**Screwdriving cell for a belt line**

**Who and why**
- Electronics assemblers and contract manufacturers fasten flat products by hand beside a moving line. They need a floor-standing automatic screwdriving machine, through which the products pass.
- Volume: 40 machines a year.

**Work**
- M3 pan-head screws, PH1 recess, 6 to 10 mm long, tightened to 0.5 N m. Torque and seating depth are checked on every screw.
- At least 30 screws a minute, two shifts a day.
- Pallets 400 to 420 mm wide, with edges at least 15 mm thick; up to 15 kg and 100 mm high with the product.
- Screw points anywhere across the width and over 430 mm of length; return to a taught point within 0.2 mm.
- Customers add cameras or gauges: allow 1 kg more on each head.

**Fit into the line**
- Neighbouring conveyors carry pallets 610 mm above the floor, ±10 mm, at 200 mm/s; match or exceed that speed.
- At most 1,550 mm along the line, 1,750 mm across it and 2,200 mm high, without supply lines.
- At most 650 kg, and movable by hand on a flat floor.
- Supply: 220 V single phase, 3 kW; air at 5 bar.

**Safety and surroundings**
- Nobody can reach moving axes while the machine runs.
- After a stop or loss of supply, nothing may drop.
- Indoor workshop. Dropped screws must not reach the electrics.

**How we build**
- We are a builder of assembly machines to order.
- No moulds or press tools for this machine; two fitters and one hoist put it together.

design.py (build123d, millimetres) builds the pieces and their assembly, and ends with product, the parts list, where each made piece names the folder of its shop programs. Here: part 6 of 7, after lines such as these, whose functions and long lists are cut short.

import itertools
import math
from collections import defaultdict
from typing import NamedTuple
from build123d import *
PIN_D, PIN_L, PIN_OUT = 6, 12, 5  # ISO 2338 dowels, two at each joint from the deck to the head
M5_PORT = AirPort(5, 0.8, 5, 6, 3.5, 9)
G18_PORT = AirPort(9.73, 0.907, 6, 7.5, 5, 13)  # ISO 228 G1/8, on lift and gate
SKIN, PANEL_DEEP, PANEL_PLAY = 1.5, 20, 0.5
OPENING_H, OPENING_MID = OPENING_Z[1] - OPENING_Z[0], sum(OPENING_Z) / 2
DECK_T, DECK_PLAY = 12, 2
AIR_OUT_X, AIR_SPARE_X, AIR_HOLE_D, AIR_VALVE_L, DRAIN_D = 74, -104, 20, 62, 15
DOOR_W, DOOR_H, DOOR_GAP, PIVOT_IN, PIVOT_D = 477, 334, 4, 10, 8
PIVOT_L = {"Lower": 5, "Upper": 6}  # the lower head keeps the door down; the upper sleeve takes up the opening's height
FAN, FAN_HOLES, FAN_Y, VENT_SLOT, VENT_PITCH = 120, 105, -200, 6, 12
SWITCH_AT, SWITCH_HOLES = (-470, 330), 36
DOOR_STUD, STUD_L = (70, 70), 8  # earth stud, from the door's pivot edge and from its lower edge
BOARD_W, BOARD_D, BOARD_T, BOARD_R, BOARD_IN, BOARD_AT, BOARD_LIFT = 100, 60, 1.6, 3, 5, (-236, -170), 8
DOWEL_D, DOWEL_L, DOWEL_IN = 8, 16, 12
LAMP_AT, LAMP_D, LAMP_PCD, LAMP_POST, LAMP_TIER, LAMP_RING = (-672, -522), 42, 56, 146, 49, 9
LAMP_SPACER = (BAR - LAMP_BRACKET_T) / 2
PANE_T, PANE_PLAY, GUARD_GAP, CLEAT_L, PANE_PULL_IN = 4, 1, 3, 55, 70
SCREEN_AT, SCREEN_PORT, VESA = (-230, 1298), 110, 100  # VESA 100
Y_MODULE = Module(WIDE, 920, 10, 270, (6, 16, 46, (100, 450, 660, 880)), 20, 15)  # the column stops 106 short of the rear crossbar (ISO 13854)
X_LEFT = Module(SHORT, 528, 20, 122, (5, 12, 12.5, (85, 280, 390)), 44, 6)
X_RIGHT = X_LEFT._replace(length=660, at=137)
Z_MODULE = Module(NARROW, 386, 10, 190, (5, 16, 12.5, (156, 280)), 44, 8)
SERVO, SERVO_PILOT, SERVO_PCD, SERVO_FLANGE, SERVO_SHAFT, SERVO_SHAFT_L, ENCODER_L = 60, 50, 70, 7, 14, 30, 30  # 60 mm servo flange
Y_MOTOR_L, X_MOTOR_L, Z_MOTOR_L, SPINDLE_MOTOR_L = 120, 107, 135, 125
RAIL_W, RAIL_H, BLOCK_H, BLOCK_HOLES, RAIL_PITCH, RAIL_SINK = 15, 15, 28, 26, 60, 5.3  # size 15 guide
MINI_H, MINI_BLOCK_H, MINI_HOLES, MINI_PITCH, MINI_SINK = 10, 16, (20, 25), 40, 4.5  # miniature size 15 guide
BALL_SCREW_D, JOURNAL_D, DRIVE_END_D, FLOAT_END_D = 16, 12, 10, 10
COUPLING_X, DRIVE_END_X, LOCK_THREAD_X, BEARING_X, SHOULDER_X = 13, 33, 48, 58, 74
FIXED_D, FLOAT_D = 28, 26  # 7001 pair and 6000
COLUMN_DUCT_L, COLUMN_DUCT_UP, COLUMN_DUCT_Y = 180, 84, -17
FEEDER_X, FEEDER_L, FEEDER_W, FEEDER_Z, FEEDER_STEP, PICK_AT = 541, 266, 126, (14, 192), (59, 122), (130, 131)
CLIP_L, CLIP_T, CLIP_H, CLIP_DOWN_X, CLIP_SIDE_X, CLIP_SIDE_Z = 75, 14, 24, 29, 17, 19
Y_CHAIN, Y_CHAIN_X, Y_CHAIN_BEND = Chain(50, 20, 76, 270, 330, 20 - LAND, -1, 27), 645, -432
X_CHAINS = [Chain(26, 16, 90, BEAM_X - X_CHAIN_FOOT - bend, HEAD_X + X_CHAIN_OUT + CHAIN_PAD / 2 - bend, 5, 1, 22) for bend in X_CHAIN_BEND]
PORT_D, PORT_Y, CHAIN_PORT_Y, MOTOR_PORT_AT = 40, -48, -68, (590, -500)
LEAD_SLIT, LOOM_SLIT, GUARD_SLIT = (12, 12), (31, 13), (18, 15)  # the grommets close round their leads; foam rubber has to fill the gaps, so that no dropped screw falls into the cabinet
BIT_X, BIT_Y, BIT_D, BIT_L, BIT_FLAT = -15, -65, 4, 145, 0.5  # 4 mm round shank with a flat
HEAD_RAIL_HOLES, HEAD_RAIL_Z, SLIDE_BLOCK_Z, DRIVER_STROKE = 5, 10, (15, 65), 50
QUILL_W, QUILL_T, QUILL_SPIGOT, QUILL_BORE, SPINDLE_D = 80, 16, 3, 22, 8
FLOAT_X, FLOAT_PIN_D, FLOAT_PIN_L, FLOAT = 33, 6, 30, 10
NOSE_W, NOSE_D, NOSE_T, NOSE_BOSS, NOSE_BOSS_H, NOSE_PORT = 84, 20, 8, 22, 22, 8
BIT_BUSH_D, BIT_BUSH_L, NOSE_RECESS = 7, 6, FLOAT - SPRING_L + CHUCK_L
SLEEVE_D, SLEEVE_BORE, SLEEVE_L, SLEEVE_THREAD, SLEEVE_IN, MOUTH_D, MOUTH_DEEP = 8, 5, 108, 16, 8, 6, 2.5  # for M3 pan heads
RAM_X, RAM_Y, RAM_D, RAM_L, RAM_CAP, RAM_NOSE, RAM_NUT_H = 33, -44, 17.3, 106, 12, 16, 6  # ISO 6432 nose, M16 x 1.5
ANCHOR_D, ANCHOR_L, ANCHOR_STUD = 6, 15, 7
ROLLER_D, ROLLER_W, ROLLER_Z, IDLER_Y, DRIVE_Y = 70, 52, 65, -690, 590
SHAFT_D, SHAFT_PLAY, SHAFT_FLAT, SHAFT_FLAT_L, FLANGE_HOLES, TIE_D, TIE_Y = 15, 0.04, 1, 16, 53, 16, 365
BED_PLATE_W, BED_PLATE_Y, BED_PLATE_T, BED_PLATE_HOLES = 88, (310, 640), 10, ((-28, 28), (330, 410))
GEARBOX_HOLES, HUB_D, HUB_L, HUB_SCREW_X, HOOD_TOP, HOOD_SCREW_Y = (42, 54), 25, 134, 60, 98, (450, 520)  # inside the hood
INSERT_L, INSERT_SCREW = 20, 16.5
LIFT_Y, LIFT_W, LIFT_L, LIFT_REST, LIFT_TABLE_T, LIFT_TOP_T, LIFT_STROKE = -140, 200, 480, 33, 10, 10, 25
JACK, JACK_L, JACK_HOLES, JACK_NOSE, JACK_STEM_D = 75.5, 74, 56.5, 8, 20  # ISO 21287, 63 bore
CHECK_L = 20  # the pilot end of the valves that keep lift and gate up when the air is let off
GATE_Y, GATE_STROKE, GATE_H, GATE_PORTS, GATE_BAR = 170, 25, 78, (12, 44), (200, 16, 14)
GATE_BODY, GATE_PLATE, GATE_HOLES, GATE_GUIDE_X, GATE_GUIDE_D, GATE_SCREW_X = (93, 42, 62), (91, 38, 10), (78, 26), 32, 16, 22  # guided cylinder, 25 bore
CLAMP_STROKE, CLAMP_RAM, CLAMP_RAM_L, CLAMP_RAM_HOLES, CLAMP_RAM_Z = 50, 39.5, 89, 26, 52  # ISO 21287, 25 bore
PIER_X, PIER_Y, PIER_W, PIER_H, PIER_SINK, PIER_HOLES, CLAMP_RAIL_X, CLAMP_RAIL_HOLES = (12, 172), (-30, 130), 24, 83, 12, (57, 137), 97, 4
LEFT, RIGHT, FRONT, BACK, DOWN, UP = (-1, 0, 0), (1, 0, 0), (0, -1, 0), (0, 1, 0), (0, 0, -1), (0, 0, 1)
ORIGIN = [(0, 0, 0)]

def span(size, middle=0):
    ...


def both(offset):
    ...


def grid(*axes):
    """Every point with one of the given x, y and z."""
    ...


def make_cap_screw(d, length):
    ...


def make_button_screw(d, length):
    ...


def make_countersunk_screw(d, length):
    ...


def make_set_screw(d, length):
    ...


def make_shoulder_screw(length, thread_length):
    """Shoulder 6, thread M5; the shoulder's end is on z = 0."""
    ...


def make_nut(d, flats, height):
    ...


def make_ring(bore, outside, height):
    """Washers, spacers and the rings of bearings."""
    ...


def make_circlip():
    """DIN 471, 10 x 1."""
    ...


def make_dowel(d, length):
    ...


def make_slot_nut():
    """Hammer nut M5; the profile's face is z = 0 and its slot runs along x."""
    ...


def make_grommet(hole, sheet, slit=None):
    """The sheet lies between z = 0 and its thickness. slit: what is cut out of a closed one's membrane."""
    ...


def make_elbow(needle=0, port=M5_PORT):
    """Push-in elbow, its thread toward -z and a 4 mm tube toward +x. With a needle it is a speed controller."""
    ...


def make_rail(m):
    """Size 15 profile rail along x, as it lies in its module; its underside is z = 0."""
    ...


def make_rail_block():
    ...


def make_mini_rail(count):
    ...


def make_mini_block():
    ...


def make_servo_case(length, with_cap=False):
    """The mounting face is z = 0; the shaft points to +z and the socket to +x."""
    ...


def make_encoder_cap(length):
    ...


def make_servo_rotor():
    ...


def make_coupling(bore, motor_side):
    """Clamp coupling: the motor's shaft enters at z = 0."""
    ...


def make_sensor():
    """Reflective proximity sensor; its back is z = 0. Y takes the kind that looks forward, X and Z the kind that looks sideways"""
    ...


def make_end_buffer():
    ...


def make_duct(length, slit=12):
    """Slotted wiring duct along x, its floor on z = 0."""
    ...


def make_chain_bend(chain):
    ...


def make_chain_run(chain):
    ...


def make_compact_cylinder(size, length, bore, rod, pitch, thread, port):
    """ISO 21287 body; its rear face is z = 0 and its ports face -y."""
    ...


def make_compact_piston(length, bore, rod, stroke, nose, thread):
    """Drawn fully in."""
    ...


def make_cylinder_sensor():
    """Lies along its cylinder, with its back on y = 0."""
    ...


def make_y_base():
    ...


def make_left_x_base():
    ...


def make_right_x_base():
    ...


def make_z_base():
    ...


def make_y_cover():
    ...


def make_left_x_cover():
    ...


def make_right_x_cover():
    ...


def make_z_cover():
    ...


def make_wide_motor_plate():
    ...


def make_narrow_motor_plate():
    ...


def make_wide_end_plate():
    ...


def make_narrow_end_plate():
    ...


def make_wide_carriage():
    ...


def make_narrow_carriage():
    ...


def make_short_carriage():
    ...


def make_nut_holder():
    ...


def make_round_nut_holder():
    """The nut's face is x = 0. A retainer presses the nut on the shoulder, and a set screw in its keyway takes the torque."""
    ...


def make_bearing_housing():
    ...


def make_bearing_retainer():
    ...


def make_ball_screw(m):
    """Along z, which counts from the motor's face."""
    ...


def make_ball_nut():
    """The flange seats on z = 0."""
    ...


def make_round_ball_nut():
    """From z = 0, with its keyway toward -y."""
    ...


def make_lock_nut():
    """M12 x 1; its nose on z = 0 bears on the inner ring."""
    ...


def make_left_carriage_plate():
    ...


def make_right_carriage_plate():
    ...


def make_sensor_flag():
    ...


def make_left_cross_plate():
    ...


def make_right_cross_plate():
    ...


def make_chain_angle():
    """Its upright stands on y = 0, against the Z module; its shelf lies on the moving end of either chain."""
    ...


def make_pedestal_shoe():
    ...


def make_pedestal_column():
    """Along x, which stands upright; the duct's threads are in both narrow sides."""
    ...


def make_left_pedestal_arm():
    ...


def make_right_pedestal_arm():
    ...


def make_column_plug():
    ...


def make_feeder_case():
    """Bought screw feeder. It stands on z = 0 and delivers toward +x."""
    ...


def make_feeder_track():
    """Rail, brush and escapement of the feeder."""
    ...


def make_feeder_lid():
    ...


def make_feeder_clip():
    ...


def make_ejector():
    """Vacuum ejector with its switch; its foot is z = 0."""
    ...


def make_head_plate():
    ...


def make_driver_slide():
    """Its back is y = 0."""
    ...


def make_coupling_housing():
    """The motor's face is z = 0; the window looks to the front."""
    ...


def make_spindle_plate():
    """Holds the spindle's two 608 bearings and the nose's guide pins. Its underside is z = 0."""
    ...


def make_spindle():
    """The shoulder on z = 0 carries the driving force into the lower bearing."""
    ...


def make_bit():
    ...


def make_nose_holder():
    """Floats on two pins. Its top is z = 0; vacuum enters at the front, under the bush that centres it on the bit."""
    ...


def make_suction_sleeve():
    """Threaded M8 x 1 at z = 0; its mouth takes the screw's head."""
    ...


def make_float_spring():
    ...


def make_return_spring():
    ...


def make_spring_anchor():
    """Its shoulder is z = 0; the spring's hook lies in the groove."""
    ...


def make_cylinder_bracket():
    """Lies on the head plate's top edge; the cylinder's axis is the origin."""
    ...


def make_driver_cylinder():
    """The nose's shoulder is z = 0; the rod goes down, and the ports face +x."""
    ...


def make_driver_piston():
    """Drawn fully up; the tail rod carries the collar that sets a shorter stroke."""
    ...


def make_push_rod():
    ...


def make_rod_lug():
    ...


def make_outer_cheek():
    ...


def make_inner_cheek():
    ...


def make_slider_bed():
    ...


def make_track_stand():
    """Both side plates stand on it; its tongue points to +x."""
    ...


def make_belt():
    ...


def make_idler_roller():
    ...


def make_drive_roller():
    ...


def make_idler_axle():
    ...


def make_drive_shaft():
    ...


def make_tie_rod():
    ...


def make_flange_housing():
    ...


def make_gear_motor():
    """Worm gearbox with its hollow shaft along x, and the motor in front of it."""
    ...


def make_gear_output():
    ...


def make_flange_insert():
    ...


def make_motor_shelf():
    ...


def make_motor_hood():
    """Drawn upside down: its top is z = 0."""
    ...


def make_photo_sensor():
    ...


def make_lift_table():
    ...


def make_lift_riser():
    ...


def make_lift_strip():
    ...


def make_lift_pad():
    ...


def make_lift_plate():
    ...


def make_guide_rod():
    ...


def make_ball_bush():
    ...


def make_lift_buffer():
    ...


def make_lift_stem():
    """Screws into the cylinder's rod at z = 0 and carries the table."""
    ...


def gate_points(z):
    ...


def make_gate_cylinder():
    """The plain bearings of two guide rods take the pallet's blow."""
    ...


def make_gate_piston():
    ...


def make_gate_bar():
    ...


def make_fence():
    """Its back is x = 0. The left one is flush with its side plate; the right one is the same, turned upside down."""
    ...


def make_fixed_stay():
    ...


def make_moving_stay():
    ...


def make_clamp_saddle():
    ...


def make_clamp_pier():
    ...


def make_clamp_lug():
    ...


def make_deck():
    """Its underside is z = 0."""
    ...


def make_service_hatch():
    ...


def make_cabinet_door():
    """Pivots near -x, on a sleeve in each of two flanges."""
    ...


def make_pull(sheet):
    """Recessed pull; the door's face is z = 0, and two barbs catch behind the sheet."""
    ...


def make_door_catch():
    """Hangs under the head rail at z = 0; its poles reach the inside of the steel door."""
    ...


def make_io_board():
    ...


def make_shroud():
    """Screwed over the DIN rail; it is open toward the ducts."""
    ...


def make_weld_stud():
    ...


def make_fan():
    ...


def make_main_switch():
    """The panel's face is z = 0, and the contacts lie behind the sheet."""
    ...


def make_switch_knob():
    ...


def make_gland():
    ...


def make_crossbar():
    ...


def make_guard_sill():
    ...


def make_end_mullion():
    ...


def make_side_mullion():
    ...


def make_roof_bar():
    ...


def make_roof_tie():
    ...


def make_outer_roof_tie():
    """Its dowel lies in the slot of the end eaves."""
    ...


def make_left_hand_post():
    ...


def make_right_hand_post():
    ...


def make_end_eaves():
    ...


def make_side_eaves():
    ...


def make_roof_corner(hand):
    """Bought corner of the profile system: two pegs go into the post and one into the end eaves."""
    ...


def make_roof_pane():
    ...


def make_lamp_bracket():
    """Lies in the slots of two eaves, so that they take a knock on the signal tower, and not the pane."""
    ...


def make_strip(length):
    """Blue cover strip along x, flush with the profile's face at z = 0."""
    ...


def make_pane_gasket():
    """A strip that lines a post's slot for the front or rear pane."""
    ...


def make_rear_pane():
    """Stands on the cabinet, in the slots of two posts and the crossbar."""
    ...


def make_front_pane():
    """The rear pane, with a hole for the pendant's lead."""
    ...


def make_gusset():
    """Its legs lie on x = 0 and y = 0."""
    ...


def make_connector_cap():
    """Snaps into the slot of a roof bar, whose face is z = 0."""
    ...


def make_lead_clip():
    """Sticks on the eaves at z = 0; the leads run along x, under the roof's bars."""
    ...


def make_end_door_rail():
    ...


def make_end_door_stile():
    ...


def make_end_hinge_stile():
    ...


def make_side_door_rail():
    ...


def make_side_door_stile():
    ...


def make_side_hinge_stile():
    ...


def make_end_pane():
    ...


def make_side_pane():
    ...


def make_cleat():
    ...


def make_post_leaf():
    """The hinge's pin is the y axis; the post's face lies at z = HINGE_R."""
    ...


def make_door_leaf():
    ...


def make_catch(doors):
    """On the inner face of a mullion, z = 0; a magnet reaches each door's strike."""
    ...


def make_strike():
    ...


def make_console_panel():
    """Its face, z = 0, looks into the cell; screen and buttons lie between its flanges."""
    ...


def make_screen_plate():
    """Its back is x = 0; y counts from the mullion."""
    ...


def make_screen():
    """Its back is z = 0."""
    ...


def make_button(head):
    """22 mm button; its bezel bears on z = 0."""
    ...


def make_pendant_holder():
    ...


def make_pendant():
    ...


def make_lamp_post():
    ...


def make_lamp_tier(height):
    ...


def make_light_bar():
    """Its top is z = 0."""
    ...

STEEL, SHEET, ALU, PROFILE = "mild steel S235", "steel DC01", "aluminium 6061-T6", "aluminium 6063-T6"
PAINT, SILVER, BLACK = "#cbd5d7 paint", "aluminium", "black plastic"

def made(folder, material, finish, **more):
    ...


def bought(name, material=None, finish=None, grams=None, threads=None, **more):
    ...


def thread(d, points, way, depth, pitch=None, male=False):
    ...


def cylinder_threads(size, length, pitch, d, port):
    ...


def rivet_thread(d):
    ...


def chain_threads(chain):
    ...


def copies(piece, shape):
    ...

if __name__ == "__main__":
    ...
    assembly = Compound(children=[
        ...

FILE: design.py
        *copies("Terminal shroud", make_shroud()),  # Terminal shroud
        *copies("Spacer 3x8", make_ring(3.2, 6, BOARD_LIFT)),  # Spacer 3x8
        *copies("IO board", make_io_board()),  # IO board
        *copies("Fan", make_fan()),  # Fan
        *copies("Main switch", make_main_switch()),  # Main switch
        *copies("Main switch knob", make_switch_knob()),  # Main switch knob
        *copies("Cable gland", make_gland()),  # Cable gland
        *copies("Gland nut", make_nut(20, 24, 3)),  # Gland nut
        *copies("Service hatch", make_service_hatch()),  # Service hatch
        *copies("Door catch", make_door_catch()),  # Door catch
        *copies("Door washer", make_ring(PIVOT_D + 0.2, 12, (OPENING_H - DOOR_H) / 2)),  # Door washer
        *copies("Cabinet door", make_cabinet_door()),  # Cabinet door
        *copies("Earth stud", make_weld_stud()),  # Earth stud
        *copies("Nut M4", make_nut(4, 7, 3.2)),  # Nut M4
        *copies("Door pull", make_pull(SKIN)),  # Door pull
        *copies("Lower pivot sleeve", make_ring(5.2, PIVOT_D, PIVOT_L["Lower"])),  # Lower pivot sleeve
        *copies("Upper pivot sleeve", make_ring(5.2, PIVOT_D, PIVOT_L["Upper"])),  # Upper pivot sleeve
        *copies("Deck", make_deck()),  # Deck
        *copies("Lift cylinder", make_compact_cylinder(JACK, JACK_L, 63, 16, JACK_HOLES, 8, G18_PORT)),  # Lift cylinder
        *copies("Lift piston", make_compact_piston(JACK_L, 63, 16, LIFT_STROKE, JACK_NOSE, 10)),  # Lift piston
        *copies("Lift sensor", make_cylinder_sensor()),  # Lift sensor
        *copies("Speed controller", make_elbow(9)),  # Speed controller
        *copies("Large speed controller", make_elbow(9, G18_PORT)),  # Large speed controller
        *copies("Check valve", make_elbow(CHECK_L, G18_PORT)),  # Check valve
        *copies("Grommet 40", make_grommet(PORT_D, DECK_T, LEAD_SLIT)),  # Grommet 40
        *copies("Loom grommet", make_grommet(PORT_D, DECK_T, LOOM_SLIT)),  # Loom grommet
        *copies("Grommet 24", make_grommet(AIR_HOLE_D + 4, DECK_T, GUARD_SLIT)),  # Grommet 24
        *copies("Ball bush", make_ball_bush()),  # Ball bush
        *copies("Lift buffer", make_lift_buffer()),  # Lift buffer
        *copies("Lift stem", make_lift_stem()),  # Lift stem
        *copies("Guide rod", make_guide_rod()),  # Guide rod
        *copies("Lift table", make_lift_table()),  # Lift table
        *copies("Lift riser", make_lift_riser()),  # Lift riser
        *copies("Lift strip", make_lift_strip()),  # Lift strip
        *copies("Lift pad", make_lift_pad()),  # Lift pad
        *copies("Lift plate", make_lift_plate()),  # Lift plate
        *copies("Gate cylinder", make_gate_cylinder()),  # Gate cylinder
        *copies("Gate piston", make_gate_piston()),  # Gate piston
        *copies("Gate sensor", make_cylinder_sensor()),  # Gate sensor
        *copies("Gate bar", make_gate_bar()),  # Gate bar
        *copies("End buffer", make_end_buffer()),  # End buffer
        *copies("Motor shelf", make_motor_shelf()),  # Motor shelf
        *copies("Gear motor", make_gear_motor()),  # Gear motor
        *copies("Gear motor hub", make_gear_output()),  # Gear motor hub
        *copies("Motor hood", make_motor_hood()),  # Motor hood
        *copies("Track stand", make_track_stand()),  # Track stand
        *copies("Inner cheek", make_inner_cheek()),  # Inner cheek
        *copies("Slider bed", make_slider_bed()),  # Slider bed
        *copies("Flange bearing", make_flange_housing()),  # Flange bearing
        *copies("Flange bearing insert", make_flange_insert()),  # Flange bearing insert
        *copies("Photo sensor", make_photo_sensor()),  # Photo sensor
        *copies("Tie rod", make_tie_rod()),  # Tie rod
        *copies("Drive shaft", make_drive_shaft()),  # Drive shaft
        *copies("Set screw M4x4", make_set_screw(4, 4)),  # Set screw M4x4
        *copies("Set screw M6x6", make_set_screw(6, 6)),  # Set screw M6x6
        *copies("Drive roller", make_drive_roller()),  # Drive roller
        *copies("Set screw M8x16", make_set_screw(8, 16)),  # Set screw M8x16
        *copies("Idler roller", make_idler_roller()),  # Idler roller
        *copies("Idler axle", make_idler_axle()),  # Idler axle
        *copies("Idler bearing inner", make_ring(12, 17.1, 8)),  # Idler bearing inner
        *copies("Idler bearing outer", make_ring(17.7, 28, 8)),  # Idler bearing outer
        *copies("Belt", make_belt()),  # Belt
        *copies("Outer cheek", make_outer_cheek()),  # Outer cheek
        *copies("Fixed stay", make_fixed_stay()),  # Fixed stay
        *copies("Fence", make_fence()),  # Fence
        *copies("Clamp cylinder", make_compact_cylinder(CLAMP_RAM, CLAMP_RAM_L, 25, 10, CLAMP_RAM_HOLES, 5, M5_PORT)),  # Clamp cylinder
        *copies("Clamp piston", make_compact_piston(CLAMP_RAM_L, 25, 10, CLAMP_STROKE, 6, 6)),  # Clamp piston
        *copies("Clamp sensor", make_cylinder_sensor()),  # Clamp sensor
        *copies("Clamp pier", make_clamp_pier()),  # Clamp pier
        *copies("Clamp rail", make_mini_rail(CLAMP_RAIL_HOLES)),  # Clamp rail
        *copies("Mini block", make_mini_block()),  # Mini block
        *copies("Clamp saddle", make_clamp_saddle()),  # Clamp saddle
        *copies("Moving stay", make_moving_stay()),  # Moving stay
        *copies("Clamp lug", make_clamp_lug()),  # Clamp lug
        *copies("Y base", make_y_base()),  # Y base
        *copies("Locating pin", make_dowel(PIN_D, PIN_L)),  # Locating pin
        *copies("Y rail", make_rail(Y_MODULE)),  # Y rail
        *copies("Rail block", make_rail_block()),  # Rail block
        *copies("Y ball screw", make_ball_screw(Y_MODULE)),  # Y ball screw
        *copies("Y ball nut", make_ball_nut()),  # Y ball nut
        *copies("Nut holder", make_nut_holder()),  # Nut holder
        *copies("Bearing housing", make_bearing_housing()),  # Bearing housing
        *copies("Thrust pair inner", make_ring(JOURNAL_D, 17.1, SHOULDER_X - BEARING_X)),  # Thrust pair inner
        *copies("Thrust pair outer", make_ring(17.3, FIXED_D, SHOULDER_X - BEARING_X)),  # Thrust pair outer
        *copies("Bearing retainer", make_bearing_retainer()),  # Bearing retainer
        *copies("Bearing lock nut", make_lock_nut()),  # Bearing lock nut
        *copies("Screw coupling", make_coupling(DRIVE_END_D, SERVO_SHAFT_L + 1 - COUPLING_X)),  # Screw coupling
        *copies("Wide end plate", make_wide_end_plate()),  # Wide end plate
        *copies("Float bearing inner", make_ring(10, 15.1, 8)),  # Float bearing inner
        *copies("Float bearing outer", make_ring(15.7, 26, 8)),  # Float bearing outer
        *copies("Circlip", make_circlip()),  # Circlip
        *copies("Wide motor plate", make_wide_motor_plate()),  # Wide motor plate
        *copies("Y servo", make_servo_case(Y_MOTOR_L, True)),  # Y servo
        *copies("Y servo rotor", make_servo_rotor()),  # Y servo rotor
        *copies("Wide carriage", make_wide_carriage()),  # Wide carriage
        *copies("Axis sensor", make_sensor()),  # Axis sensor
        *copies("Y cover", make_y_cover()),  # Y cover
        *copies("Y chain bend", make_chain_bend(Y_CHAIN)),  # Y chain bend
        *copies("Y chain run", make_chain_run(Y_CHAIN)),  # Y chain run
        *copies("Left carriage plate", make_left_carriage_plate()),  # Left carriage plate
        *copies("Sensor flag", make_sensor_flag()),  # Sensor flag
        *copies("Feeder", make_feeder_case()),  # Feeder
        *copies("Feeder track", make_feeder_track()),  # Feeder track
        *copies("Feeder lid", make_feeder_lid()),  # Feeder lid
        *copies("Feeder clip", make_feeder_clip()),  # Feeder clip
        *copies("Pedestal shoe", make_pedestal_shoe()),  # Pedestal shoe
        *copies("Pedestal column", make_pedestal_column()),  # Pedestal column
        *copies("Left pedestal arm", make_left_pedestal_arm()),  # Left pedestal arm
        *copies("Column plug", make_column_plug()),  # Column plug
        *copies("Column duct", make_duct(COLUMN_DUCT_L)),  # Column duct
        *copies("Left X base", make_left_x_base()),  # Left X base
        *copies("Left X rail", make_rail(X_LEFT)),  # Left X rail
        *copies("Left X ball screw", make_ball_screw(X_LEFT)),  # Left X ball screw
        *copies("Left X ball nut", make_round_ball_nut()),  # Left X ball nut
        *copies("Round nut holder", make_round_nut_holder()),  # Round nut holder
        *copies("Narrow end plate", make_narrow_end_plate()),  # Narrow end plate
        *copies("Narrow motor plate", make_narrow_motor_plate()),  # Narrow motor plate
        *copies("X servo", make_servo_case(X_MOTOR_L)),  # X servo
        *copies("X servo rotor", make_servo_rotor()),  # X servo rotor
        *copies("X servo encoder", make_encoder_cap(X_MOTOR_L)),  # X servo encoder
        *copies("Short carriage", make_short_carriage()),  # Short carriage
        *copies("Narrow carriage", make_narrow_carriage()),  # Narrow carriage
        *copies("Left X cover", make_left_x_cover()),  # Left X cover
        *copies("Left cross plate", make_left_cross_plate()),  # Left cross plate
        *copies("Left X chain run", make_chain_run(X_CHAINS[0])),  # Left X chain run
        *copies("Left X chain bend", make_chain_bend(X_CHAINS[0])),  # Left X chain bend
        *copies("Z base", make_z_base()),  # Z base
        *copies("Z rail", make_rail(Z_MODULE)),  # Z rail
        *copies("Z ball screw", make_ball_screw(Z_MODULE)),  # Z ball screw
        *copies("Z ball nut", make_ball_nut()),  # Z ball nut
        *copies("Z servo", make_servo_case(Z_MOTOR_L)),  # Z servo
        *copies("Z servo rotor", make_servo_rotor()),  # Z servo rotor
        *copies("Z servo encoder", make_encoder_cap(Z_MOTOR_L)),  # Z servo encoder
        *copies("Z cover", make_z_cover()),  # Z cover
        *copies("Chain angle", make_chain_angle()),  # Chain angle
        *copies("Left ejector", make_ejector()),  # Left ejector
        *copies("Head plate", make_head_plate()),  # Head plate
        *copies("Head rail guide", make_mini_rail(HEAD_RAIL_HOLES)),  # Head rail guide
        *copies("Driver slide", make_driver_slide()),  # Driver slide
        *copies("Spring anchor", make_spring_anchor()),  # Spring anchor
        *copies("Return spring", make_return_spring()),  # Return spring
        *copies("Cylinder bracket", make_cylinder_bracket()),  # Cylinder bracket
        *copies("Driver cylinder", make_driver_cylinder()),  # Driver cylinder
        *copies("Driver piston", make_driver_piston()),  # Driver piston
        *copies("Cylinder nut", make_nut(RAM_NOSE, 22, RAM_NUT_H)),  # Cylinder nut
        *copies("Nut M6", make_nut(6, 10, 3)),  # Nut M6
        *copies("Push rod", make_push_rod()),  # Push rod
        *copies("Rod lug", make_rod_lug()),  # Rod lug
        *copies("Spindle plate", make_spindle_plate()),  # Spindle plate
        *copies("Spindle bearing inner", make_ring(8, 12.5, 7)),  # Spindle bearing inner
        *copies("Spindle bearing outer", make_ring(13.1, 22, 7)),  # Spindle bearing outer
        *copies("Spindle", make_spindle()),  # Spindle
        *copies("Bit", make_bit()),  # Bit
        *copies("Set screw M3x4", make_set_screw(3, 4)),  # Set screw M3x4
        *copies("Spindle coupling", make_coupling(SPINDLE_D, 21)),  # Spindle coupling
        *copies("Coupling housing", make_coupling_housing()),  # Coupling housing
        *copies("Spindle servo", make_servo_case(SPINDLE_MOTOR_L, True)),  # Spindle servo
        *copies("Spindle servo rotor", make_servo_rotor()),  # Spindle servo rotor

        *copies("Float spring", make_float_spring()),  # Float spring
        *copies("Nose holder", make_nose_holder()),  # Nose holder
        *copies("Bit bush", make_ring(BIT_D + 0.04, BIT_BUSH_D + 0.04, BIT_BUSH_L)),  # Bit bush
        *copies("Float pin", make_shoulder_screw(FLOAT_PIN_L, 9.5)),  # Float pin
        *copies("Suction sleeve", make_suction_sleeve()),  # Suction sleeve
        *copies("Nut M8x1", make_nut(8, 13, 4)),  # Nut M8x1
        *copies("Elbow", make_elbow()),  # Elbow
        *copies("Right carriage plate", make_right_carriage_plate()),  # Right carriage plate
        *copies("Right pedestal arm", make_right_pedestal_arm()),  # Right pedestal arm
        *copies("Right X base", make_right_x_base()),  # Right X base
        *copies("Right X rail", make_rail(X_RIGHT)),  # Right X rail
        *copies("Right X ball screw", make_ball_screw(X_RIGHT)),  # Right X ball screw
        *copies("Right X ball nut", make_round_ball_nut()),  # Right X ball nut
        *copies("Right X cover", make_right_x_cover()),  # Right X cover
        *copies("Right cross plate", make_right_cross_plate()),  # Right cross plate
        *copies("Right X chain run", make_chain_run(X_CHAINS[1])),  # Right X chain run
        *copies("Right X chain bend", make_chain_bend(X_CHAINS[1])),  # Right X chain bend
        *copies("Right ejector", make_ejector()),  # Right ejector
        *copies("Guard sill", make_guard_sill()),  # Guard sill
        *copies("Side mullion", make_side_mullion()),  # Side mullion
        *copies("Dowel", make_dowel(DOWEL_D, DOWEL_L)),  # Dowel
        *copies("Left hand post", make_left_hand_post()),  # Left hand post
        *copies("Right hand post", make_right_hand_post()),  # Right hand post
        *copies("Pane gasket", make_pane_gasket()),  # Pane gasket
        *copies("Front pane", make_front_pane()),  # Front pane
        *copies("Rear pane", make_rear_pane()),  # Rear pane
        *copies("Crossbar", make_crossbar()),  # Crossbar
        *copies("End mullion", make_end_mullion()),  # End mullion
        *copies("Roof bar", make_roof_bar()),  # Roof bar
        *copies("Slot nut", make_slot_nut()),  # Slot nut
        *copies("Roof tie", make_roof_tie()),  # Roof tie
        *copies("Outer roof tie", make_outer_roof_tie()),  # Outer roof tie
        *copies("End eaves", make_end_eaves()),  # End eaves
        *copies("Roof gusset", make_gusset()),  # Roof gusset
        *copies("Lamp bracket", make_lamp_bracket()),  # Lamp bracket
        *copies("Side eaves", make_side_eaves()),  # Side eaves
        *copies("Left hand roof corner", make_roof_corner(1)),  # Left hand roof corner
        *copies("Right hand roof corner", make_roof_corner(-1)),  # Right hand roof corner
        *copies("Light bar", make_light_bar()),  # Light bar
        *copies("Lamp spacer", make_ring(4.3, 10, LAMP_SPACER)),  # Lamp spacer
        *copies("Roof pane", make_roof_pane()),  # Roof pane
        *copies("Pane washer", make_ring(5.3, 10, 1)),  # Pane washer
        *copies("Lamp post", make_lamp_post()),  # Lamp post
        *copies("Lamp ring", make_lamp_tier(LAMP_RING)),  # Lamp ring
        *copies("Green lamp", make_lamp_tier(LAMP_TIER)),  # Green lamp
        *copies("Amber lamp", make_lamp_tier(LAMP_TIER)),  # Amber lamp
        *copies("Red lamp", make_lamp_tier(LAMP_TIER)),  # Red lamp
        *copies("Connector cap", make_connector_cap()),  # Connector cap
        *copies("Lead clip", make_lead_clip()),  # Lead clip
        *copies("Console panel", make_console_panel()),  # Console panel
        *copies("Screen plate", make_screen_plate()),  # Screen plate
        *copies("Touch screen", make_screen()),  # Touch screen
        *copies("Emergency stop", make_button(40)),  # Emergency stop
        *copies("Button nut", make_nut(22, 26, 3)),  # Button nut
        *copies("Start button", make_button(22)),  # Start button
        *copies("Reset button", make_button(22)),  # Reset button
        *copies("Pendant holder", make_pendant_holder()),  # Pendant holder
        *copies("Pendant", make_pendant()),  # Pendant
        *copies("Double catch", make_catch(2)),  # Double catch
        *copies("Side hinge stile", make_side_hinge_stile()),  # Side hinge stile
        *copies("Side door stile", make_side_door_stile()),  # Side door stile
        *copies("Corner cleat", make_cleat()),  # Corner cleat
        *copies("Side door rail", make_side_door_rail()),  # Side door rail
        *copies("Side pane", make_side_pane()),  # Side pane
        *copies("Pane pull", make_pull(PANE_T)),  # Pane pull
        *copies("Strike", make_strike()),  # Strike
        *copies("Hinge post leaf", make_post_leaf()),  # Hinge post leaf
        *copies("Hinge door leaf", make_door_leaf()),  # Hinge door leaf
        *copies("End hinge stile", make_end_hinge_stile()),  # End hinge stile
        *copies("End door stile", make_end_door_stile()),  # End door stile
        *copies("End door rail", make_end_door_rail()),  # End door rail
        *copies("End pane", make_end_pane()),  # End pane
        *copies("Single catch", make_catch(1)),  # Single catch
        *copies("Button screw M3x6", make_button_screw(3, 6)),  # Button screw M3x6
        *copies("Button screw M3x8", make_button_screw(3, 8)),  # Button screw M3x8
        *copies("Button screw M4x6", make_button_screw(4, 6)),  # Button screw M4x6
        *copies("Button screw M4x8", make_button_screw(4, 8)),  # Button screw M4x8
        *copies("Button screw M4x10", make_button_screw(4, 10)),  # Button screw M4x10
        *copies("Button screw M4x12", make_button_screw(4, 12)),  # Button screw M4x12
        *copies("Button screw M5x8", make_button_screw(5, 8)),  # Button screw M5x8
        *copies("Button screw M5x10", make_button_screw(5, 10)),  # Button screw M5x10
        *copies("Button screw M5x12", make_button_screw(5, 12)),  # Button screw M5x12
        *copies("Button screw M5x16", make_button_screw(5, 16)),  # Button screw M5x16
        *copies("Button screw M8x20", make_button_screw(8, 20)),  # Button screw M8x20
        *copies("Countersunk screw M6x20", make_countersunk_screw(6, 20)),  # Countersunk screw M6x20
        *copies("Countersunk screw M6x25", make_countersunk_screw(6, 25)),  # Countersunk screw M6x25
        *copies("Countersunk screw M6x40", make_countersunk_screw(6, 40)),  # Countersunk screw M6x40
        *copies("Screw M3x8", make_cap_screw(3, 8)),  # Screw M3x8
        *copies("Screw M3x10", make_cap_screw(3, 10)),  # Screw M3x10
        *copies("Screw M3x12", make_cap_screw(3, 12)),  # Screw M3x12
        *copies("Screw M3x16", make_cap_screw(3, 16)),  # Screw M3x16
        *copies("Screw M4x10", make_cap_screw(4, 10)),  # Screw M4x10
        *copies("Screw M4x12", make_cap_screw(4, 12)),  # Screw M4x12
        *copies("Screw M4x16", make_cap_screw(4, 16)),  # Screw M4x16
        *copies("Screw M4x20", make_cap_screw(4, 20)),  # Screw M4x20
        *copies("Screw M4x25", make_cap_screw(4, 25)),  # Screw M4x25
        *copies("Screw M4x30", make_cap_screw(4, 30)),  # Screw M4x30
        *copies("Screw M5x10", make_cap_screw(5, 10)),  # Screw M5x10
        *copies("Screw M5x12", make_cap_screw(5, 12)),  # Screw M5x12
        *copies("Screw M5x16", make_cap_screw(5, 16)),  # Screw M5x16
        *copies("Screw M5x20", make_cap_screw(5, 20)),  # Screw M5x20
        *copies("Screw M5x50", make_cap_screw(5, 50)),  # Screw M5x50
        *copies("Screw M6x10", make_cap_screw(6, 10)),  # Screw M6x10
        *copies("Screw M6x16", make_cap_screw(6, 16)),  # Screw M6x16
        *copies("Screw M6x20", make_cap_screw(6, 20)),  # Screw M6x20
        *copies("Screw M6x30", make_cap_screw(6, 30)),  # Screw M6x30
        *copies("Screw M6x35", make_cap_screw(6, 35)),  # Screw M6x35
        *copies("Screw M6x40", make_cap_screw(6, 40)),  # Screw M6x40
        *copies("Screw M6x80", make_cap_screw(6, 80)),  # Screw M6x80
        *copies("Screw M8x20", make_cap_screw(8, 20)),  # Screw M8x20
        *copies("Screw M8x25", make_cap_screw(8, 25)),  # Screw M8x25
        *copies("Slot strip 85", make_strip(85)),  # Slot strip 85
        *copies("Slot strip 115", make_strip(115)),  # Slot strip 115
        *copies("Slot strip 265", make_strip(265)),  # Slot strip 265
        *copies("Slot strip 295", make_strip(295)),  # Slot strip 295
        *copies("Slot strip 435", make_strip(435)),  # Slot strip 435
        *copies("Slot strip 506", make_strip(506)),  # Slot strip 506
        *copies("Slot strip 730", make_strip(730)),  # Slot strip 730
        *copies("Slot strip 768", make_strip(768)),  # Slot strip 768
        *copies("Slot strip 826", make_strip(826)),  # Slot strip 826
        *copies("Slot strip 1000", make_strip(1000)),  # Slot strip 1000
        *copies("Slot strip 1080", make_strip(1080)),  # Slot strip 1080
        *copies("Slot strip 1088", make_strip(1088)),  # Slot strip 1088
        *copies("Slot strip 1118", make_strip(1118)),  # Slot strip 1118
        *copies("Slot strip 1380", make_strip(1380)),  # Slot strip 1380
    ])

    product = {
        "name": "Inline twin-head screw fastening machine (Cartesian robot cell)",
        "yearly": 40,
        "pieces": {
            "Foot plate": made("foot_plate", STEEL, PAINT),
            "Cabinet post": made("cabinet_post", STEEL, PAINT),
            "Sill rail": made("sill_rail", STEEL, PAINT),
            "Low side rail": made("low_side_rail", STEEL, PAINT),
            "Rear rail": made("rear_rail", STEEL, PAINT),
            "Divider": made("divider", STEEL, PAINT),
            "Floor": made("floor", SHEET, PAINT),
            "Head rail": made("head_rail", STEEL, PAINT),
            "Top side rail": made("top_side_rail", STEEL, PAINT),
            "Post cap": made("post_cap", STEEL, PAINT),
            "Deck bearer": made("deck_bearer", STEEL, PAINT),
            "Bearer cap": made("bearer_cap", STEEL, PAINT),
            "Air panel": made("air_panel", SHEET, PAINT),
            "Air recess": made("air_recess", SHEET, PAINT),
            "Right panel": made("right_panel", SHEET, PAINT),
            "Rear panel": made("rear_panel", SHEET, PAINT),
            "Left panel": made("left_panel", SHEET, PAINT),
            "Rivet nut M4": bought("blind rivet nut M4, flush head, sheet 0.5-3, steel", "steel", "zinc steel", 1.1, rivet_thread(4)),
            "Rivet nut M5": bought("blind rivet nut M5, flush head, sheet 0.5-3, steel", "steel", "zinc steel", 1.6, rivet_thread(5)),
            "Rivet nut M6": bought("blind rivet nut M6, flush head, sheet 0.5-3, steel", "steel", "zinc steel", 3.3, rivet_thread(6)),
            "Levelling foot": bought("machine foot M16 x 100, steel base 72, 1000 kg", "steel", "chrome", 520, thread(16, [(0, 0, 29)], UP, 91, male=True)),
            "Nut M16": bought("ISO4032 M16"),
            "Castor plate": bought("heavy-duty swivel castor 63 x 32, polyurethane on an iron core, 200 kg", "steel", "blackened steel", 160),
            "Castor fork": bought("heavy-duty swivel castor 63 x 32, polyurethane on an iron core, 200 kg", "steel", "blackened steel", 122),
            "Castor wheel": bought("heavy-duty swivel castor 63 x 32, polyurethane on an iron core, 200 kg", "polyurethane", "#b8431c plastic", 330),
            "Grommet 20": bought("rubber grommet for a 20 hole", "rubber", "black rubber", 2),
            "Air unit": bought("air service unit G1/4: slide valve, filter-regulator with gauge, lubricator, 1 MPa", "aluminium", "#a3a79c paint", 480),
            "Air unit knob": bought("air service unit G1/4: slide valve, filter-regulator with gauge, lubricator, 1 MPa", "acetal (POM)", BLACK, 30),
            "Air unit cap": bought("air service unit G1/4: slide valve, filter-regulator with gauge, lubricator, 1 MPa", "acetal (POM)", BLACK, 4),
            "Air unit face": bought("air service unit G1/4: slide valve, filter-regulator with gauge, lubricator, 1 MPa", "ABS", "#1f4290 plastic", 3),
            "Air unit gauge": bought("air service unit G1/4: slide valve, filter-regulator with gauge, lubricator, 1 MPa", "ABS", "white plastic", 10),
            "Air unit valve": bought("air service unit G1/4: slide valve, filter-regulator with gauge, lubricator, 1 MPa", "aluminium", "#1b7fc4 paint", 70),
            "Air unit inlet": bought("air service unit G1/4: slide valve, filter-regulator with gauge, lubricator, 1 MPa", "PBT-GF30", "#2a3fb0 plastic", 15),
            "Air unit outlet": bought("air service unit G1/4: slide valve, filter-regulator with gauge, lubricator, 1 MPa", "PBT-GF30", BLACK, 15),
            "Nut M5": bought("ISO4032 M5"),
            "Cable tray": bought("slotted cable tray 100 x 12, 1300 long, with hangers", "steel", "zinc steel", 1350),
            "Valve manifold": bought("manifold of seven pneumatic solenoid valves 5/2, 24 V 2.5 W each, with bottom exhausts and silencers", "aluminium", SILVER, 1300),
            "Dump valve": bought("two-channel safety exhaust and soft-start valve 3/2, G1/4, monitored, 24 V 4 W, with silencer", "aluminium", "yellow paint", 900),
            "Thrust regulator": bought("pressure regulator with gauge and return flow, 0.5 to 7 bar, 4 mm tube", "PBT-GF30", BLACK, 70),
            "Earth terminal": bought("ring terminal M4 for the earth wire, 4 mm2", "copper", "tin", 2),
            "Spacer 4x10": bought("spacer sleeve 4.3 x 10 x 10", "aluminium", SILVER, 2),
            "Mounting plate": made("mounting_plate", STEEL, "zinc steel"),
            "Servo drive": bought("AC servo drive 220 V 400 W, 2.8 A, 8.4 A peak, with brake output", "PC-ABS V0", "dark grey plastic", 900),
            "Motion controller": bought("motion controller, 10 axes, 48 inputs and 2 analogue, 24 V 12 W", "steel", "dark grey paint", 600),
            "Power supply": bought("enclosed power supply 220 V to 24 V 350 W, 14.6 A", "aluminium", SILVER, 760),
            "Mains filter": bought("mains filter 250 V 30 A", "steel", "zinc steel", 300),
            "Belt drive": bought("brushless motor driver 24 V 8 A", "aluminium", "black paint", 250),
            "Panel duct": bought("slotted wiring duct 40 x 40, 880 long", "PVC", "#7d93a6 plastic", 240),
            "DIN rail": bought("top-hat rail 35 x 7.5, 550 long", "steel", "zinc steel", 185),
            "Circuit breaker": bought("circuit breaker 2-pole C25, 230 V, for 35 mm rail", "PA6 V0", "white plastic", 230),
            "Supply breaker": bought("circuit breaker 2-pole C6, 230 V, for 35 mm rail", "PA6 V0", "white plastic", 230),
            "Contactor": bought("contactor 32 A with mirror contacts, coil 24 V, for 35 mm rail", "PA6 V0", "dark grey plastic", 480),
            "Drive breaker": bought("circuit breaker 2-pole C16, 230 V, for 35 mm rail", "PA6 V0", "white plastic", 230),
            "Safety relay": bought("two-channel safety relay 24 V, three safety contacts and a signal contact, manual reset, for 35 mm rail", "PA6 V0", "yellow plastic", 200),
            "Terminal row": bought("row of 24 feed-through terminals 2.5 mm2, for 35 mm rail", "PA6 V0", "grey plastic", 220),
            "Fuse row": bought("row of 8 fuse terminals 5 x 20, 24 V, for 35 mm rail", "PA6 V0", "grey plastic", 150),
            "Belt contactor": bought("contactor 24 V DC 20 A with mirror contacts, coil 24 V, for 35 mm rail", "PA6 V0", "dark grey plastic", 480),
            "Terminal shroud": bought("touch guard for rail units 124 x 125, 560 long, with screw feet", "PC", "clear", 400),
            "Spacer 3x8": bought("spacer sleeve 3.2 x 6 x 8", "aluminium", SILVER, 0.5),
            "IO board": made("io_board", "FR4", "green plastic"),
            "Fan": bought("axial fan 120 x 120 x 25, 24 V 4 W, 135 m3/h", "PBT-GF30", BLACK, 160, thread(4, grid(span(FAN_HOLES), span(FAN_HOLES), 0), UP, 25)),
            "Main switch": bought("main switch 32 A, 2-pole, 230 V", "PA6 V0", BLACK, 130, thread(4, grid(span(SWITCH_HOLES), span(SWITCH_HOLES), SKIN), UP, 10)),
            "Main switch knob": bought("main switch 32 A, 2-pole, 230 V", "PA6", BLACK, 15),
            "Cable gland": bought("cable gland M20 x 1.5, cable 7 to 13", "PA6", BLACK, 12, thread(20, ORIGIN, DOWN, 10, 1.5, male=True)),
            "Gland nut": bought("hex lock nut M20x1.5, 24 across flats, 3 high", "brass", "nickel", 5, thread(20, ORIGIN, UP, 3, 1.5)),
            "Service hatch": made("service_hatch", SHEET, PAINT),
            "Door catch": bought("magnetic catch for steel doors, 4 kg", "ABS", "white plastic", 18),
            "Door washer": bought("nylon spacer washer 8.2 x 12 x 3", "PA6", "white plastic", 0.2),
            "Cabinet door": made("cabinet_door", SHEET, PAINT),
            "Earth stud": bought("weld stud M4 x 8", "steel", "copper", 1, thread(4, [(0, 0, 1)], UP, STUD_L, male=True)),
            "Nut M4": bought("ISO4032 M4"),
            "Door pull": bought("snap-in recessed pull 38 x 94, for 1.5 sheet", "ABS", "chrome", 16),
            "Lower pivot sleeve": bought("spacer sleeve 5.2 x 8 x 5", "steel", "zinc steel", 1.2),
            "Upper pivot sleeve": bought("spacer sleeve 5.2 x 8 x 6", "steel", "zinc steel", 1.4),
            "Deck": made("deck", STEEL, PAINT),
            "Lift cylinder": bought("compact air cylinder 63 x 25, with a two-point sensor, 1870 N at 6 bar", "aluminium", SILVER, 807, cylinder_threads(JACK, JACK_L, JACK_HOLES, 8, G18_PORT)),
            "Lift piston": bought("compact air cylinder 63 x 25, with a two-point sensor, 1870 N at 6 bar", "stainless steel", "stainless steel", 200, thread(10, [(0, 0, JACK_L + JACK_NOSE)], DOWN, 20)),
            "Lift sensor": bought("compact air cylinder 63 x 25, with a two-point sensor, 1870 N at 6 bar", "PA6", BLACK, 3),
            "Speed controller": bought("one-way flow control elbow M5, 4 mm tube", "PBT-GF30", BLACK, 8, thread(5, ORIGIN, DOWN, 3.5, male=True)),
            "Large speed controller": bought("one-way flow control elbow G1/8, 4 mm tube", "PBT-GF30", BLACK, 14, thread(G18_PORT.d, ORIGIN, DOWN, G18_PORT.stud, G18_PORT.pitch, male=True)),
            "Check valve": bought("pilot check valve with flow control, elbow G1/8, 4 mm tube", "PBT-GF30", BLACK, 20, thread(G18_PORT.d, ORIGIN, DOWN, G18_PORT.stud, G18_PORT.pitch, male=True)),
            "Grommet 40": bought("closed rubber grommet for a 40 hole, cut open 12 x 12", "rubber", "black rubber", 8),
            "Loom grommet": bought("closed rubber grommet for a 40 hole, cut open 31 x 13", "rubber", "black rubber", 8),
            "Grommet 24": bought("closed rubber grommet for a 24 hole, cut open 18 x 15", "rubber", "black rubber", 3),
            "Ball bush": bought("flanged linear ball bearing LMF16UU", "bearing steel", "ground steel", 120),
            "Lift buffer": bought("rubber buffer 20 x 33 on a 48 base, stud M8", "rubber", "black rubber", 45, thread(8, ORIGIN, DOWN, 12, male=True)),
            "Lift stem": made("lift_stem", "steel C45", "blackened steel"),
            "Guide rod": made("guide_rod", "hardened shaft steel", "ground steel"),
            "Lift table": made("lift_table", ALU, SILVER),
            "Lift riser": made("lift_riser", "acetal (POM)", BLACK),
            "Lift strip": made("lift_strip", ALU, SILVER),
            "Lift pad": made("lift_pad", "phenolic laminate", "#a5401f plastic"),
            "Lift plate": made("lift_plate", "phenolic laminate", "#dba583 plastic"),
            "Gate cylinder": bought("guided air cylinder 25 x 25, two guide rods 16 in plain bearings, with a two-point sensor, 295 N at 6 bar", "aluminium", SILVER, 520, thread(G18_PORT.d, grid(0, GATE_BODY[1] / 2, GATE_PORTS), FRONT, G18_PORT.deep, G18_PORT.pitch) + thread(6, gate_points(0), UP, 15)),
            "Gate piston": bought("guided air cylinder 25 x 25, two guide rods 16 in plain bearings, with a two-point sensor, 295 N at 6 bar", "steel", "chrome", 540, thread(4, grid(both(GATE_SCREW_X), 0, GATE_H), DOWN, GATE_PLATE[2])),
            "Gate sensor": bought("guided air cylinder 25 x 25, two guide rods 16 in plain bearings, with a two-point sensor, 295 N at 6 bar", "PA6", BLACK, 3),
            "Gate bar": made("gate_bar", "acetal (POM)", BLACK),
            "End buffer": bought("urethane buffer 10 x 10, stud M4", "polyurethane", "black rubber", 3, thread(4, ORIGIN, DOWN, 8, male=True)),
            "Motor shelf": made("motor_shelf", ALU, SILVER),
            "Gear motor": bought("brushless worm gear motor 24 V 120 W, 20:1, 60 rpm, 8 N m, Hall encoder, hollow shaft 15 with set screws", "aluminium", "dark grey paint", 1900, thread(5, grid(span(GEARBOX_HOLES[0]), span(GEARBOX_HOLES[1]), BED_PLATE_T - ROLLER_Z), UP, 12)),
            "Gear motor hub": bought("brushless worm gear motor 24 V 120 W, 20:1, 60 rpm, 8 N m, Hall encoder, hollow shaft 15 with set screws", "steel", "steel", 490, thread(6, grid(both(HUB_SCREW_X), 0, SHAFT_D / 2 - SHAFT_FLAT), UP, 6)),
            "Motor hood": made("motor_hood", SHEET, PAINT),
            "Track stand": made("track_stand", ALU, SILVER),
            "Inner cheek": made("inner_cheek", ALU, SILVER),
            "Slider bed": made("slider_bed", ALU, SILVER),
            "Flange bearing": bought("oval flanged bearing unit KFL002, shaft 15, with set screw", "zinc", "dark grey paint", 70),
            "Flange bearing insert": bought("oval flanged bearing unit KFL002, shaft 15, with set screw", "bearing steel", "steel", 31, thread(4, [(-SHAFT_D / 2, 0, INSERT_SCREW)], LEFT, 4.5)),
            "Photo sensor": bought("diffuse photoelectric sensor 24 V NPN", "PBT-GF30", BLACK, 20),
            "Tie rod": made("tie_rod", ALU, SILVER),
            "Drive shaft": made("drive_shaft", "steel C45", "blackened steel"),
            "Set screw M4x4": bought("ISO4026 M4x4"),
            "Set screw M6x6": bought("ISO4026 M6x6"),
            "Drive roller": made("drive_roller", ALU, SILVER),
            "Set screw M8x16": bought("ISO4026 M8x16"),
            "Idler roller": made("idler_roller", ALU, SILVER),
            "Idler axle": made("idler_axle", "steel C45", "blackened steel"),
            "Idler bearing inner": bought("BEARING 6001"),
            "Idler bearing outer": bought("BEARING 6001"),
            "Belt": bought("endless flat conveyor belt, antistatic rubber on polyester fabric, 50 x 2, 2772 long inside", "rubber", "black rubber", 335),
            "Outer cheek": made("outer_cheek", ALU, SILVER),
            "Fixed stay": made("fixed_stay", ALU, SILVER),
            "Fence": made("fence", ALU, SILVER),
            "Clamp cylinder": bought("compact air cylinder 25 x 50, with a two-point sensor, 295 N at 6 bar", "aluminium", SILVER, 260, cylinder_threads(CLAMP_RAM, CLAMP_RAM_L, CLAMP_RAM_HOLES, 5, M5_PORT)),
            "Clamp piston": bought("compact air cylinder 25 x 50, with a two-point sensor, 295 N at 6 bar", "stainless steel", "stainless steel", 60, thread(6, [(0, 0, CLAMP_RAM_L + 6)], DOWN, 12)),
            "Clamp sensor": bought("compact air cylinder 25 x 50, with a two-point sensor, 295 N at 6 bar", "PA6", BLACK, 3),
            "Clamp pier": made("clamp_pier", ALU, SILVER),
            "Clamp rail": bought("profile rail and carriage miniature 15, 4.61 kN", "bearing steel", "ground steel", 140),
            "Mini block": bought("profile rail and carriage miniature 15, 4.61 kN", "bearing steel", "ground steel", 59, thread(3, grid(span(MINI_HOLES[0]), span(MINI_HOLES[1]), MINI_BLOCK_H), DOWN, 4)),
            "Clamp saddle": made("clamp_saddle", ALU, SILVER),
            "Moving stay": made("moving_stay", ALU, SILVER),
            "Clamp lug": made("clamp_lug", ALU, SILVER),
            "Y base": made("y_base", PROFILE, SILVER),
            "Locating pin": bought("ISO2338 6x12"),
            "Y rail": bought("profile rail and carriage 15, standard, 11.4 kN", "bearing steel", "ground steel", 1214),
            "Rail block": bought("profile rail and carriage 15, standard, 11.4 kN", "bearing steel", "ground steel", 180, thread(4, grid(span(BLOCK_HOLES), span(BLOCK_HOLES), BLOCK_H), DOWN, 5)),
            "Y ball screw": bought("ball screw and nut 16 x 10, thread 834 long, 10.8 kN", "bearing steel", "bright steel", 1225, thread(JOURNAL_D, [(0, 0, LOCK_THREAD_X)], UP, BEARING_X - LOCK_THREAD_X, 1, male=True)),
            "Y ball nut": bought("ball screw and nut 16 x 10, thread 834 long, 10.8 kN", "bearing steel", "grey steel", 241),
            "Nut holder": made("nut_holder", ALU, SILVER),
            "Bearing housing": made("bearing_housing", ALU, SILVER),
            "Thrust pair inner": bought("matched pair of angular contact ball bearings 7001 DB, 12 x 28 x 16, sealed", "bearing steel", "ground steel", 15),
            "Thrust pair outer": bought("matched pair of angular contact ball bearings 7001 DB, 12 x 28 x 16, sealed", "bearing steel", "ground steel", 31),
            "Bearing retainer": made("bearing_retainer", ALU, SILVER),
            "Bearing lock nut": bought("bearing lock nut M12 x 1, self-locking", "steel", "blackened steel", 14, thread(JOURNAL_D, ORIGIN, UP, 10, 1)),
            "Screw coupling": bought("disc clamp coupling 30 x 34, bores 14 and 10, 5 N m", "aluminium", SILVER, 48),
            "Wide end plate": made("wide_end_plate", ALU, SILVER),
            "Float bearing inner": bought("BEARING 6000"),
            "Float bearing outer": bought("BEARING 6000"),
            "Circlip": bought("shaft circlip DIN 471 10 x 1, groove 9.6 x 1.1", "spring steel", "blackened steel", 0.4, flexible=True),
            "Wide motor plate": made("wide_motor_plate", ALU, SILVER),
            "Y servo": bought("AC servo motor 60 mm, 220 V 400 W, 1.27 N m, 3000 rpm, 17-bit encoder, black", "aluminium", "black paint", 1000),
            "Y servo rotor": bought("AC servo motor 60 mm, 220 V 400 W, 1.27 N m, 3000 rpm, 17-bit encoder, black", "steel", "steel", 330),
            "Wide carriage": made("wide_carriage", ALU, SILVER),
            "Axis sensor": bought("home and limit switch, reflective proximity sensor 24 V NPN", "PBT-GF30", BLACK, 8),
            "Y cover": made("y_cover", PROFILE, SILVER),
            "Y chain bend": bought("energy chain 17 x 44, R28, with end brackets", "PA6", BLACK, 100),
            "Y chain run": bought("energy chain 17 x 44, R28, with end brackets", "PA6", BLACK, 90, chain_threads(Y_CHAIN)),
            "Left carriage plate": made("left_carriage_plate", ALU, SILVER),
            "Sensor flag": made("sensor_flag", "stainless steel 304", "stainless steel"),
            "Feeder": bought("automatic screw feeder for vacuum pickup, M1 to M5, 24 V 12 W, with screw-ready sensor", "steel", "#d5d9d6 paint", 3600, thread(3, grid(both(CLIP_SIDE_X), -FEEDER_W / 2, CLIP_SIDE_Z), BACK, 9) + thread(3, grid(both(CLIP_SIDE_X), FEEDER_W / 2, CLIP_SIDE_Z), FRONT, 9)),
            "Feeder track": bought("automatic screw feeder for vacuum pickup, M1 to M5, 24 V 12 W, with screw-ready sensor", "stainless steel", "stainless steel", 450),
            "Feeder lid": bought("automatic screw feeder for vacuum pickup, M1 to M5, 24 V 12 W, with screw-ready sensor", "acrylic", "clear", 50),
            "Feeder clip": made("feeder_clip", ALU, SILVER),
            "Pedestal shoe": made("pedestal_shoe", STEEL, PAINT),
            "Pedestal column": made("pedestal_column", STEEL, PAINT),
            "Left pedestal arm": made("left_pedestal_arm", STEEL, PAINT),
            "Column plug": bought("ribbed tube plug 150 x 80", "HDPE", "grey plastic", 60),
            "Column duct": bought("slotted wiring duct 40 x 40, 180 long", "PVC", "#7d93a6 plastic", 58),
            "Left X base": made("left_x_base", PROFILE, SILVER),
            "Left X rail": bought("profile rail and carriage 15, standard, 11.4 kN", "bearing steel", "ground steel", 645),
            "Left X ball screw": bought("ball screw and cylindrical nut 16 x 20, thread 442 long, 7.1 kN", "bearing steel", "bright steel", 670, thread(JOURNAL_D, [(0, 0, LOCK_THREAD_X)], UP, BEARING_X - LOCK_THREAD_X, 1, male=True)),
            "Left X ball nut": bought("ball screw and cylindrical nut 16 x 20, thread 442 long, 7.1 kN", "bearing steel", "grey steel", 140),
            "Round nut holder": made("round_nut_holder", ALU, SILVER),
            "Narrow end plate": made("narrow_end_plate", ALU, SILVER),
            "Narrow motor plate": made("narrow_motor_plate", ALU, SILVER),
            "X servo": bought("AC servo motor 60 mm, 220 V 400 W, 1.27 N m, 3000 rpm, 17-bit encoder", "aluminium", SILVER, 820),
            "X servo rotor": bought("AC servo motor 60 mm, 220 V 400 W, 1.27 N m, 3000 rpm, 17-bit encoder", "steel", "steel", 330),
            "X servo encoder": bought("AC servo motor 60 mm, 220 V 400 W, 1.27 N m, 3000 rpm, 17-bit encoder", "PBT-GF30", BLACK, 90),
            "Short carriage": made("short_carriage", ALU, SILVER),
            "Narrow carriage": made("narrow_carriage", ALU, SILVER),
            "Left X cover": made("left_x_cover", PROFILE, SILVER),
            "Left cross plate": made("left_cross_plate", ALU, SILVER),
            "Left X chain run": bought("energy chain 13 x 20, R37, 30 links with end brackets", "PA6", BLACK, 38),
            "Left X chain bend": bought("energy chain 13 x 20, R37, 30 links with end brackets", "PA6", BLACK, 50, chain_threads(X_CHAINS[0])),
            "Z base": made("z_base", PROFILE, SILVER),
            "Z rail": bought("profile rail and carriage 15, standard, 11.4 kN", "bearing steel", "ground steel", 439),
            "Z ball screw": bought("ball screw and nut 16 x 10, thread 300 long, 10.8 kN", "bearing steel", "bright steel", 472, thread(JOURNAL_D, [(0, 0, LOCK_THREAD_X)], UP, BEARING_X - LOCK_THREAD_X, 1, male=True)),
            "Z ball nut": bought("ball screw and nut 16 x 10, thread 300 long, 10.8 kN", "bearing steel", "grey steel", 241),
            "Z servo": bought("AC servo motor 60 mm, 220 V 400 W, 1.27 N m, 3000 rpm, 17-bit encoder, 24 V brake 1.3 N m", "aluminium", SILVER, 1250),
            "Z servo rotor": bought("AC servo motor 60 mm, 220 V 400 W, 1.27 N m, 3000 rpm, 17-bit encoder, 24 V brake 1.3 N m", "steel", "steel", 330),
            "Z servo encoder": bought("AC servo motor 60 mm, 220 V 400 W, 1.27 N m, 3000 rpm, 17-bit encoder, 24 V brake 1.3 N m", "PBT-GF30", BLACK, 90),
            "Z cover": made("z_cover", PROFILE, SILVER),
            "Chain angle": made("chain_angle", PROFILE, SILVER),
            "Left ejector": bought("vacuum ejector with vacuum switch, 24 V, white", "PBT-GF30", "white plastic", 45),
            "Head plate": made("head_plate", ALU, SILVER),
            "Head rail guide": bought("profile rail and carriage miniature 15, 4.61 kN", "bearing steel", "ground steel", 180),
            "Driver slide": made("driver_slide", ALU, SILVER),
            "Spring anchor": bought("grooved post for an extension spring 6 x 15, stud M4", "steel", "blackened steel", 4, thread(4, ORIGIN, DOWN, ANCHOR_STUD, male=True)),
            "Return spring": made("return_spring", "spring steel", "blackened steel"),
            "Cylinder bracket": made("cylinder_bracket", ALU, SILVER),
            "Driver cylinder": bought("round air cylinder 16 x 50, through rod with stroke collar, with an analogue position sensor, 104 N at 6 bar", "stainless steel", "stainless steel", 91, thread(16, ORIGIN, DOWN, 17, 1.5, male=True) + thread(5, grid(9, 0, (RAM_CAP / 2, RAM_L - RAM_CAP / 2)), LEFT, 4.5)),
            "Driver piston": bought("round air cylinder 16 x 50, through rod with stroke collar, with an analogue position sensor, 104 N at 6 bar", "stainless steel", "chrome", 60, thread(6, [(0, 0, -38)], UP, 16, male=True)),
            "Cylinder nut": bought("hex lock nut M16x1.5, 22 across flats, 6 high", "steel", "zinc steel", 10, thread(RAM_NOSE, ORIGIN, UP, RAM_NUT_H, 1.5)),
            "Nut M6": bought("ISO4035 M6"),
            "Push rod": made("push_rod", "stainless steel 303", "stainless steel"),
            "Rod lug": made("rod_lug", ALU, SILVER),
            "Spindle plate": made("spindle_plate", ALU, SILVER),
            "Spindle bearing inner": bought("BEARING 608"),
            "Spindle bearing outer": bought("BEARING 608"),
            "Spindle": made("spindle", "steel C45", "blackened steel"),
            "Bit": bought("screwdriver bit PH1, round shank 4 with a flat, 145 long", "tool steel", "steel", 14),
            "Set screw M3x4": bought("ISO4026 M3x4"),
            "Spindle coupling": bought("disc clamp coupling 30 x 34, bores 14 and 8, 5 N m", "aluminium", SILVER, 48),
            "Coupling housing": made("coupling_housing", ALU, SILVER),
            "Spindle servo": bought("AC servo motor 60 mm, 220 V 200 W, 0.64 N m, 3000 rpm, 17-bit encoder, torque control", "aluminium", "black paint", 700),
            "Spindle servo rotor": bought("AC servo motor 60 mm, 220 V 200 W, 0.64 N m, 3000 rpm, 17-bit encoder, torque control", "steel", "steel", 330),
            "Float spring": made("float_spring", "stainless steel 304", "stainless steel"),
            "Nose holder": made("nose_holder", ALU, SILVER, threads=thread(8, [(0, 0, -NOSE_T - NOSE_BOSS_H)], UP, SLEEVE_IN + 2, 1)),
            "Bit bush": bought("sintered bronze bush 4 x 7 x 6", "sintered bronze", "bronze", 1),
            "Float pin": bought("shoulder screw 6 x 30, M5, ISO 7379, 12.9", "steel", "blackened steel", 10, thread(5, ORIGIN, DOWN, 9.5, male=True)),
            "Suction sleeve": made("suction_sleeve", "stainless steel 303", "stainless steel", threads=thread(8, ORIGIN, DOWN, SLEEVE_THREAD, 1, male=True)),
            "Nut M8x1": bought("ISO4035 M8x1"),
            "Elbow": bought("push-in fitting, elbow M5, 4 mm tube", "brass", "nickel", 6, thread(5, ORIGIN, DOWN, 3.5, male=True)),
            "Right carriage plate": made("right_carriage_plate", ALU, SILVER),
            "Right pedestal arm": made("right_pedestal_arm", STEEL, PAINT),
            "Right X base": made("right_x_base", PROFILE, SILVER),
            "Right X rail": bought("profile rail and carriage 15, standard, 11.4 kN", "bearing steel", "ground steel", 837),
            "Right X ball screw": bought("ball screw and cylindrical nut 16 x 20, thread 574 long, 7.1 kN", "bearing steel", "bright steel", 855, thread(JOURNAL_D, [(0, 0, LOCK_THREAD_X)], UP, BEARING_X - LOCK_THREAD_X, 1, male=True)),
            "Right X ball nut": bought("ball screw and cylindrical nut 16 x 20, thread 574 long, 7.1 kN", "bearing steel", "grey steel", 140),
            "Right X cover": made("right_x_cover", PROFILE, SILVER),
            "Right cross plate": made("right_cross_plate", ALU, SILVER),
            "Right X chain run": bought("energy chain 13 x 20, R37, 35 links with end brackets", "PA6", BLACK, 46),
            "Right X chain bend": bought("energy chain 13 x 20, R37, 35 links with end brackets", "PA6", BLACK, 58, chain_threads(X_CHAINS[1])),
            "Right ejector": bought("vacuum ejector with vacuum switch, 24 V, blue", "PBT-GF30", "#2c5596 plastic", 45),
            "Guard sill": made("guard_sill", PROFILE, SILVER),
            "Side mullion": made("side_mullion", PROFILE, SILVER),
            "Dowel": bought("ISO2338 8x16"),
            "Left hand post": made("left_hand_post", PROFILE, SILVER),
            "Right hand post": made("right_hand_post", PROFILE, SILVER),
            "Pane gasket": bought("panel gasket, slot 8, for a 6 pane, cut to 320", "PVC", "#1663c7 plastic", 8, flexible=True),
            "Front pane": made("front_pane", "acrylic", "clear"),
            "Rear pane": made("rear_pane", "acrylic", "clear"),
            "Crossbar": made("crossbar", PROFILE, SILVER),
            "End mullion": made("end_mullion", PROFILE, SILVER),
            "Roof bar": made("roof_bar", PROFILE, SILVER),
            "Slot nut": bought("T-slot nut 3030-M5", "steel", "zinc steel", 4, thread(5, [(0, 0, -0.5)], DOWN, 5.8)),
            "Roof tie": made("roof_tie", PROFILE, SILVER),
            "Outer roof tie": made("outer_roof_tie", PROFILE, SILVER),
            "End eaves": made("end_eaves", PROFILE, SILVER),
            "Roof gusset": bought("corner bracket 30 x 30 x 28 for profile 30", "aluminium A380", SILVER, 22),
            "Lamp bracket": made("lamp_bracket", ALU, SILVER),
            "Side eaves": made("side_eaves", PROFILE, SILVER),
            "Left hand roof corner": bought("three-way corner for rounded profile 60, left hand", "aluminium A380", SILVER, 130),
            "Right hand roof corner": bought("three-way corner for rounded profile 60, right hand", "aluminium A380", SILVER, 130),
            "Light bar": bought("LED machine light 24 V 12 W, 800 long", "aluminium", "white plastic", 320),
            "Lamp spacer": bought("spacer sleeve 4.3 x 10 x 11", "aluminium", SILVER, 2),
            "Roof pane": made("roof_pane", "acrylic", "clear"),
            "Pane washer": bought("NYLON M5"),
            "Lamp post": bought("signal tower 42 mm, red, amber and green LED with buzzer, 24 V 4 W", "ABS", "#a9b0a6 plastic", 170),
            "Lamp ring": bought("signal tower 42 mm, red, amber and green LED with buzzer, 24 V 4 W", "ABS", "chrome", 6),
            "Green lamp": bought("signal tower 42 mm, red, amber and green LED with buzzer, 24 V 4 W", "PC", "#0f8f45 plastic", 30),
            "Amber lamp": bought("signal tower 42 mm, red, amber and green LED with buzzer, 24 V 4 W", "PC", "#e07b12 plastic", 30),
            "Red lamp": bought("signal tower 42 mm, red, amber and green LED with buzzer, 24 V 4 W", "PC", "#a8121c plastic", 30),
            "Connector cap": bought("snap-in cap 22 for slot 8", "PA6", "grey plastic", 1),
            "Lead clip": bought("self-adhesive cable clip, for leads to 6", "PA6", "white plastic", 1.5),
            "Console panel": made("console_panel", SHEET, PAINT),
            "Screen plate": made("screen_plate", ALU, SILVER),
            "Touch screen": bought("touch panel computer 15 inch, 24 V 30 W, VESA 100", "PC-ABS", "dark grey plastic", 3200, thread(4, grid(span(VESA), span(VESA), 0), UP, 10)),
            "Emergency stop": bought("latching mushroom stop button 22 mm, two forced-break contacts", "PA6", "red plastic", 45, thread(22, ORIGIN, DOWN, 12, 1, male=True)),
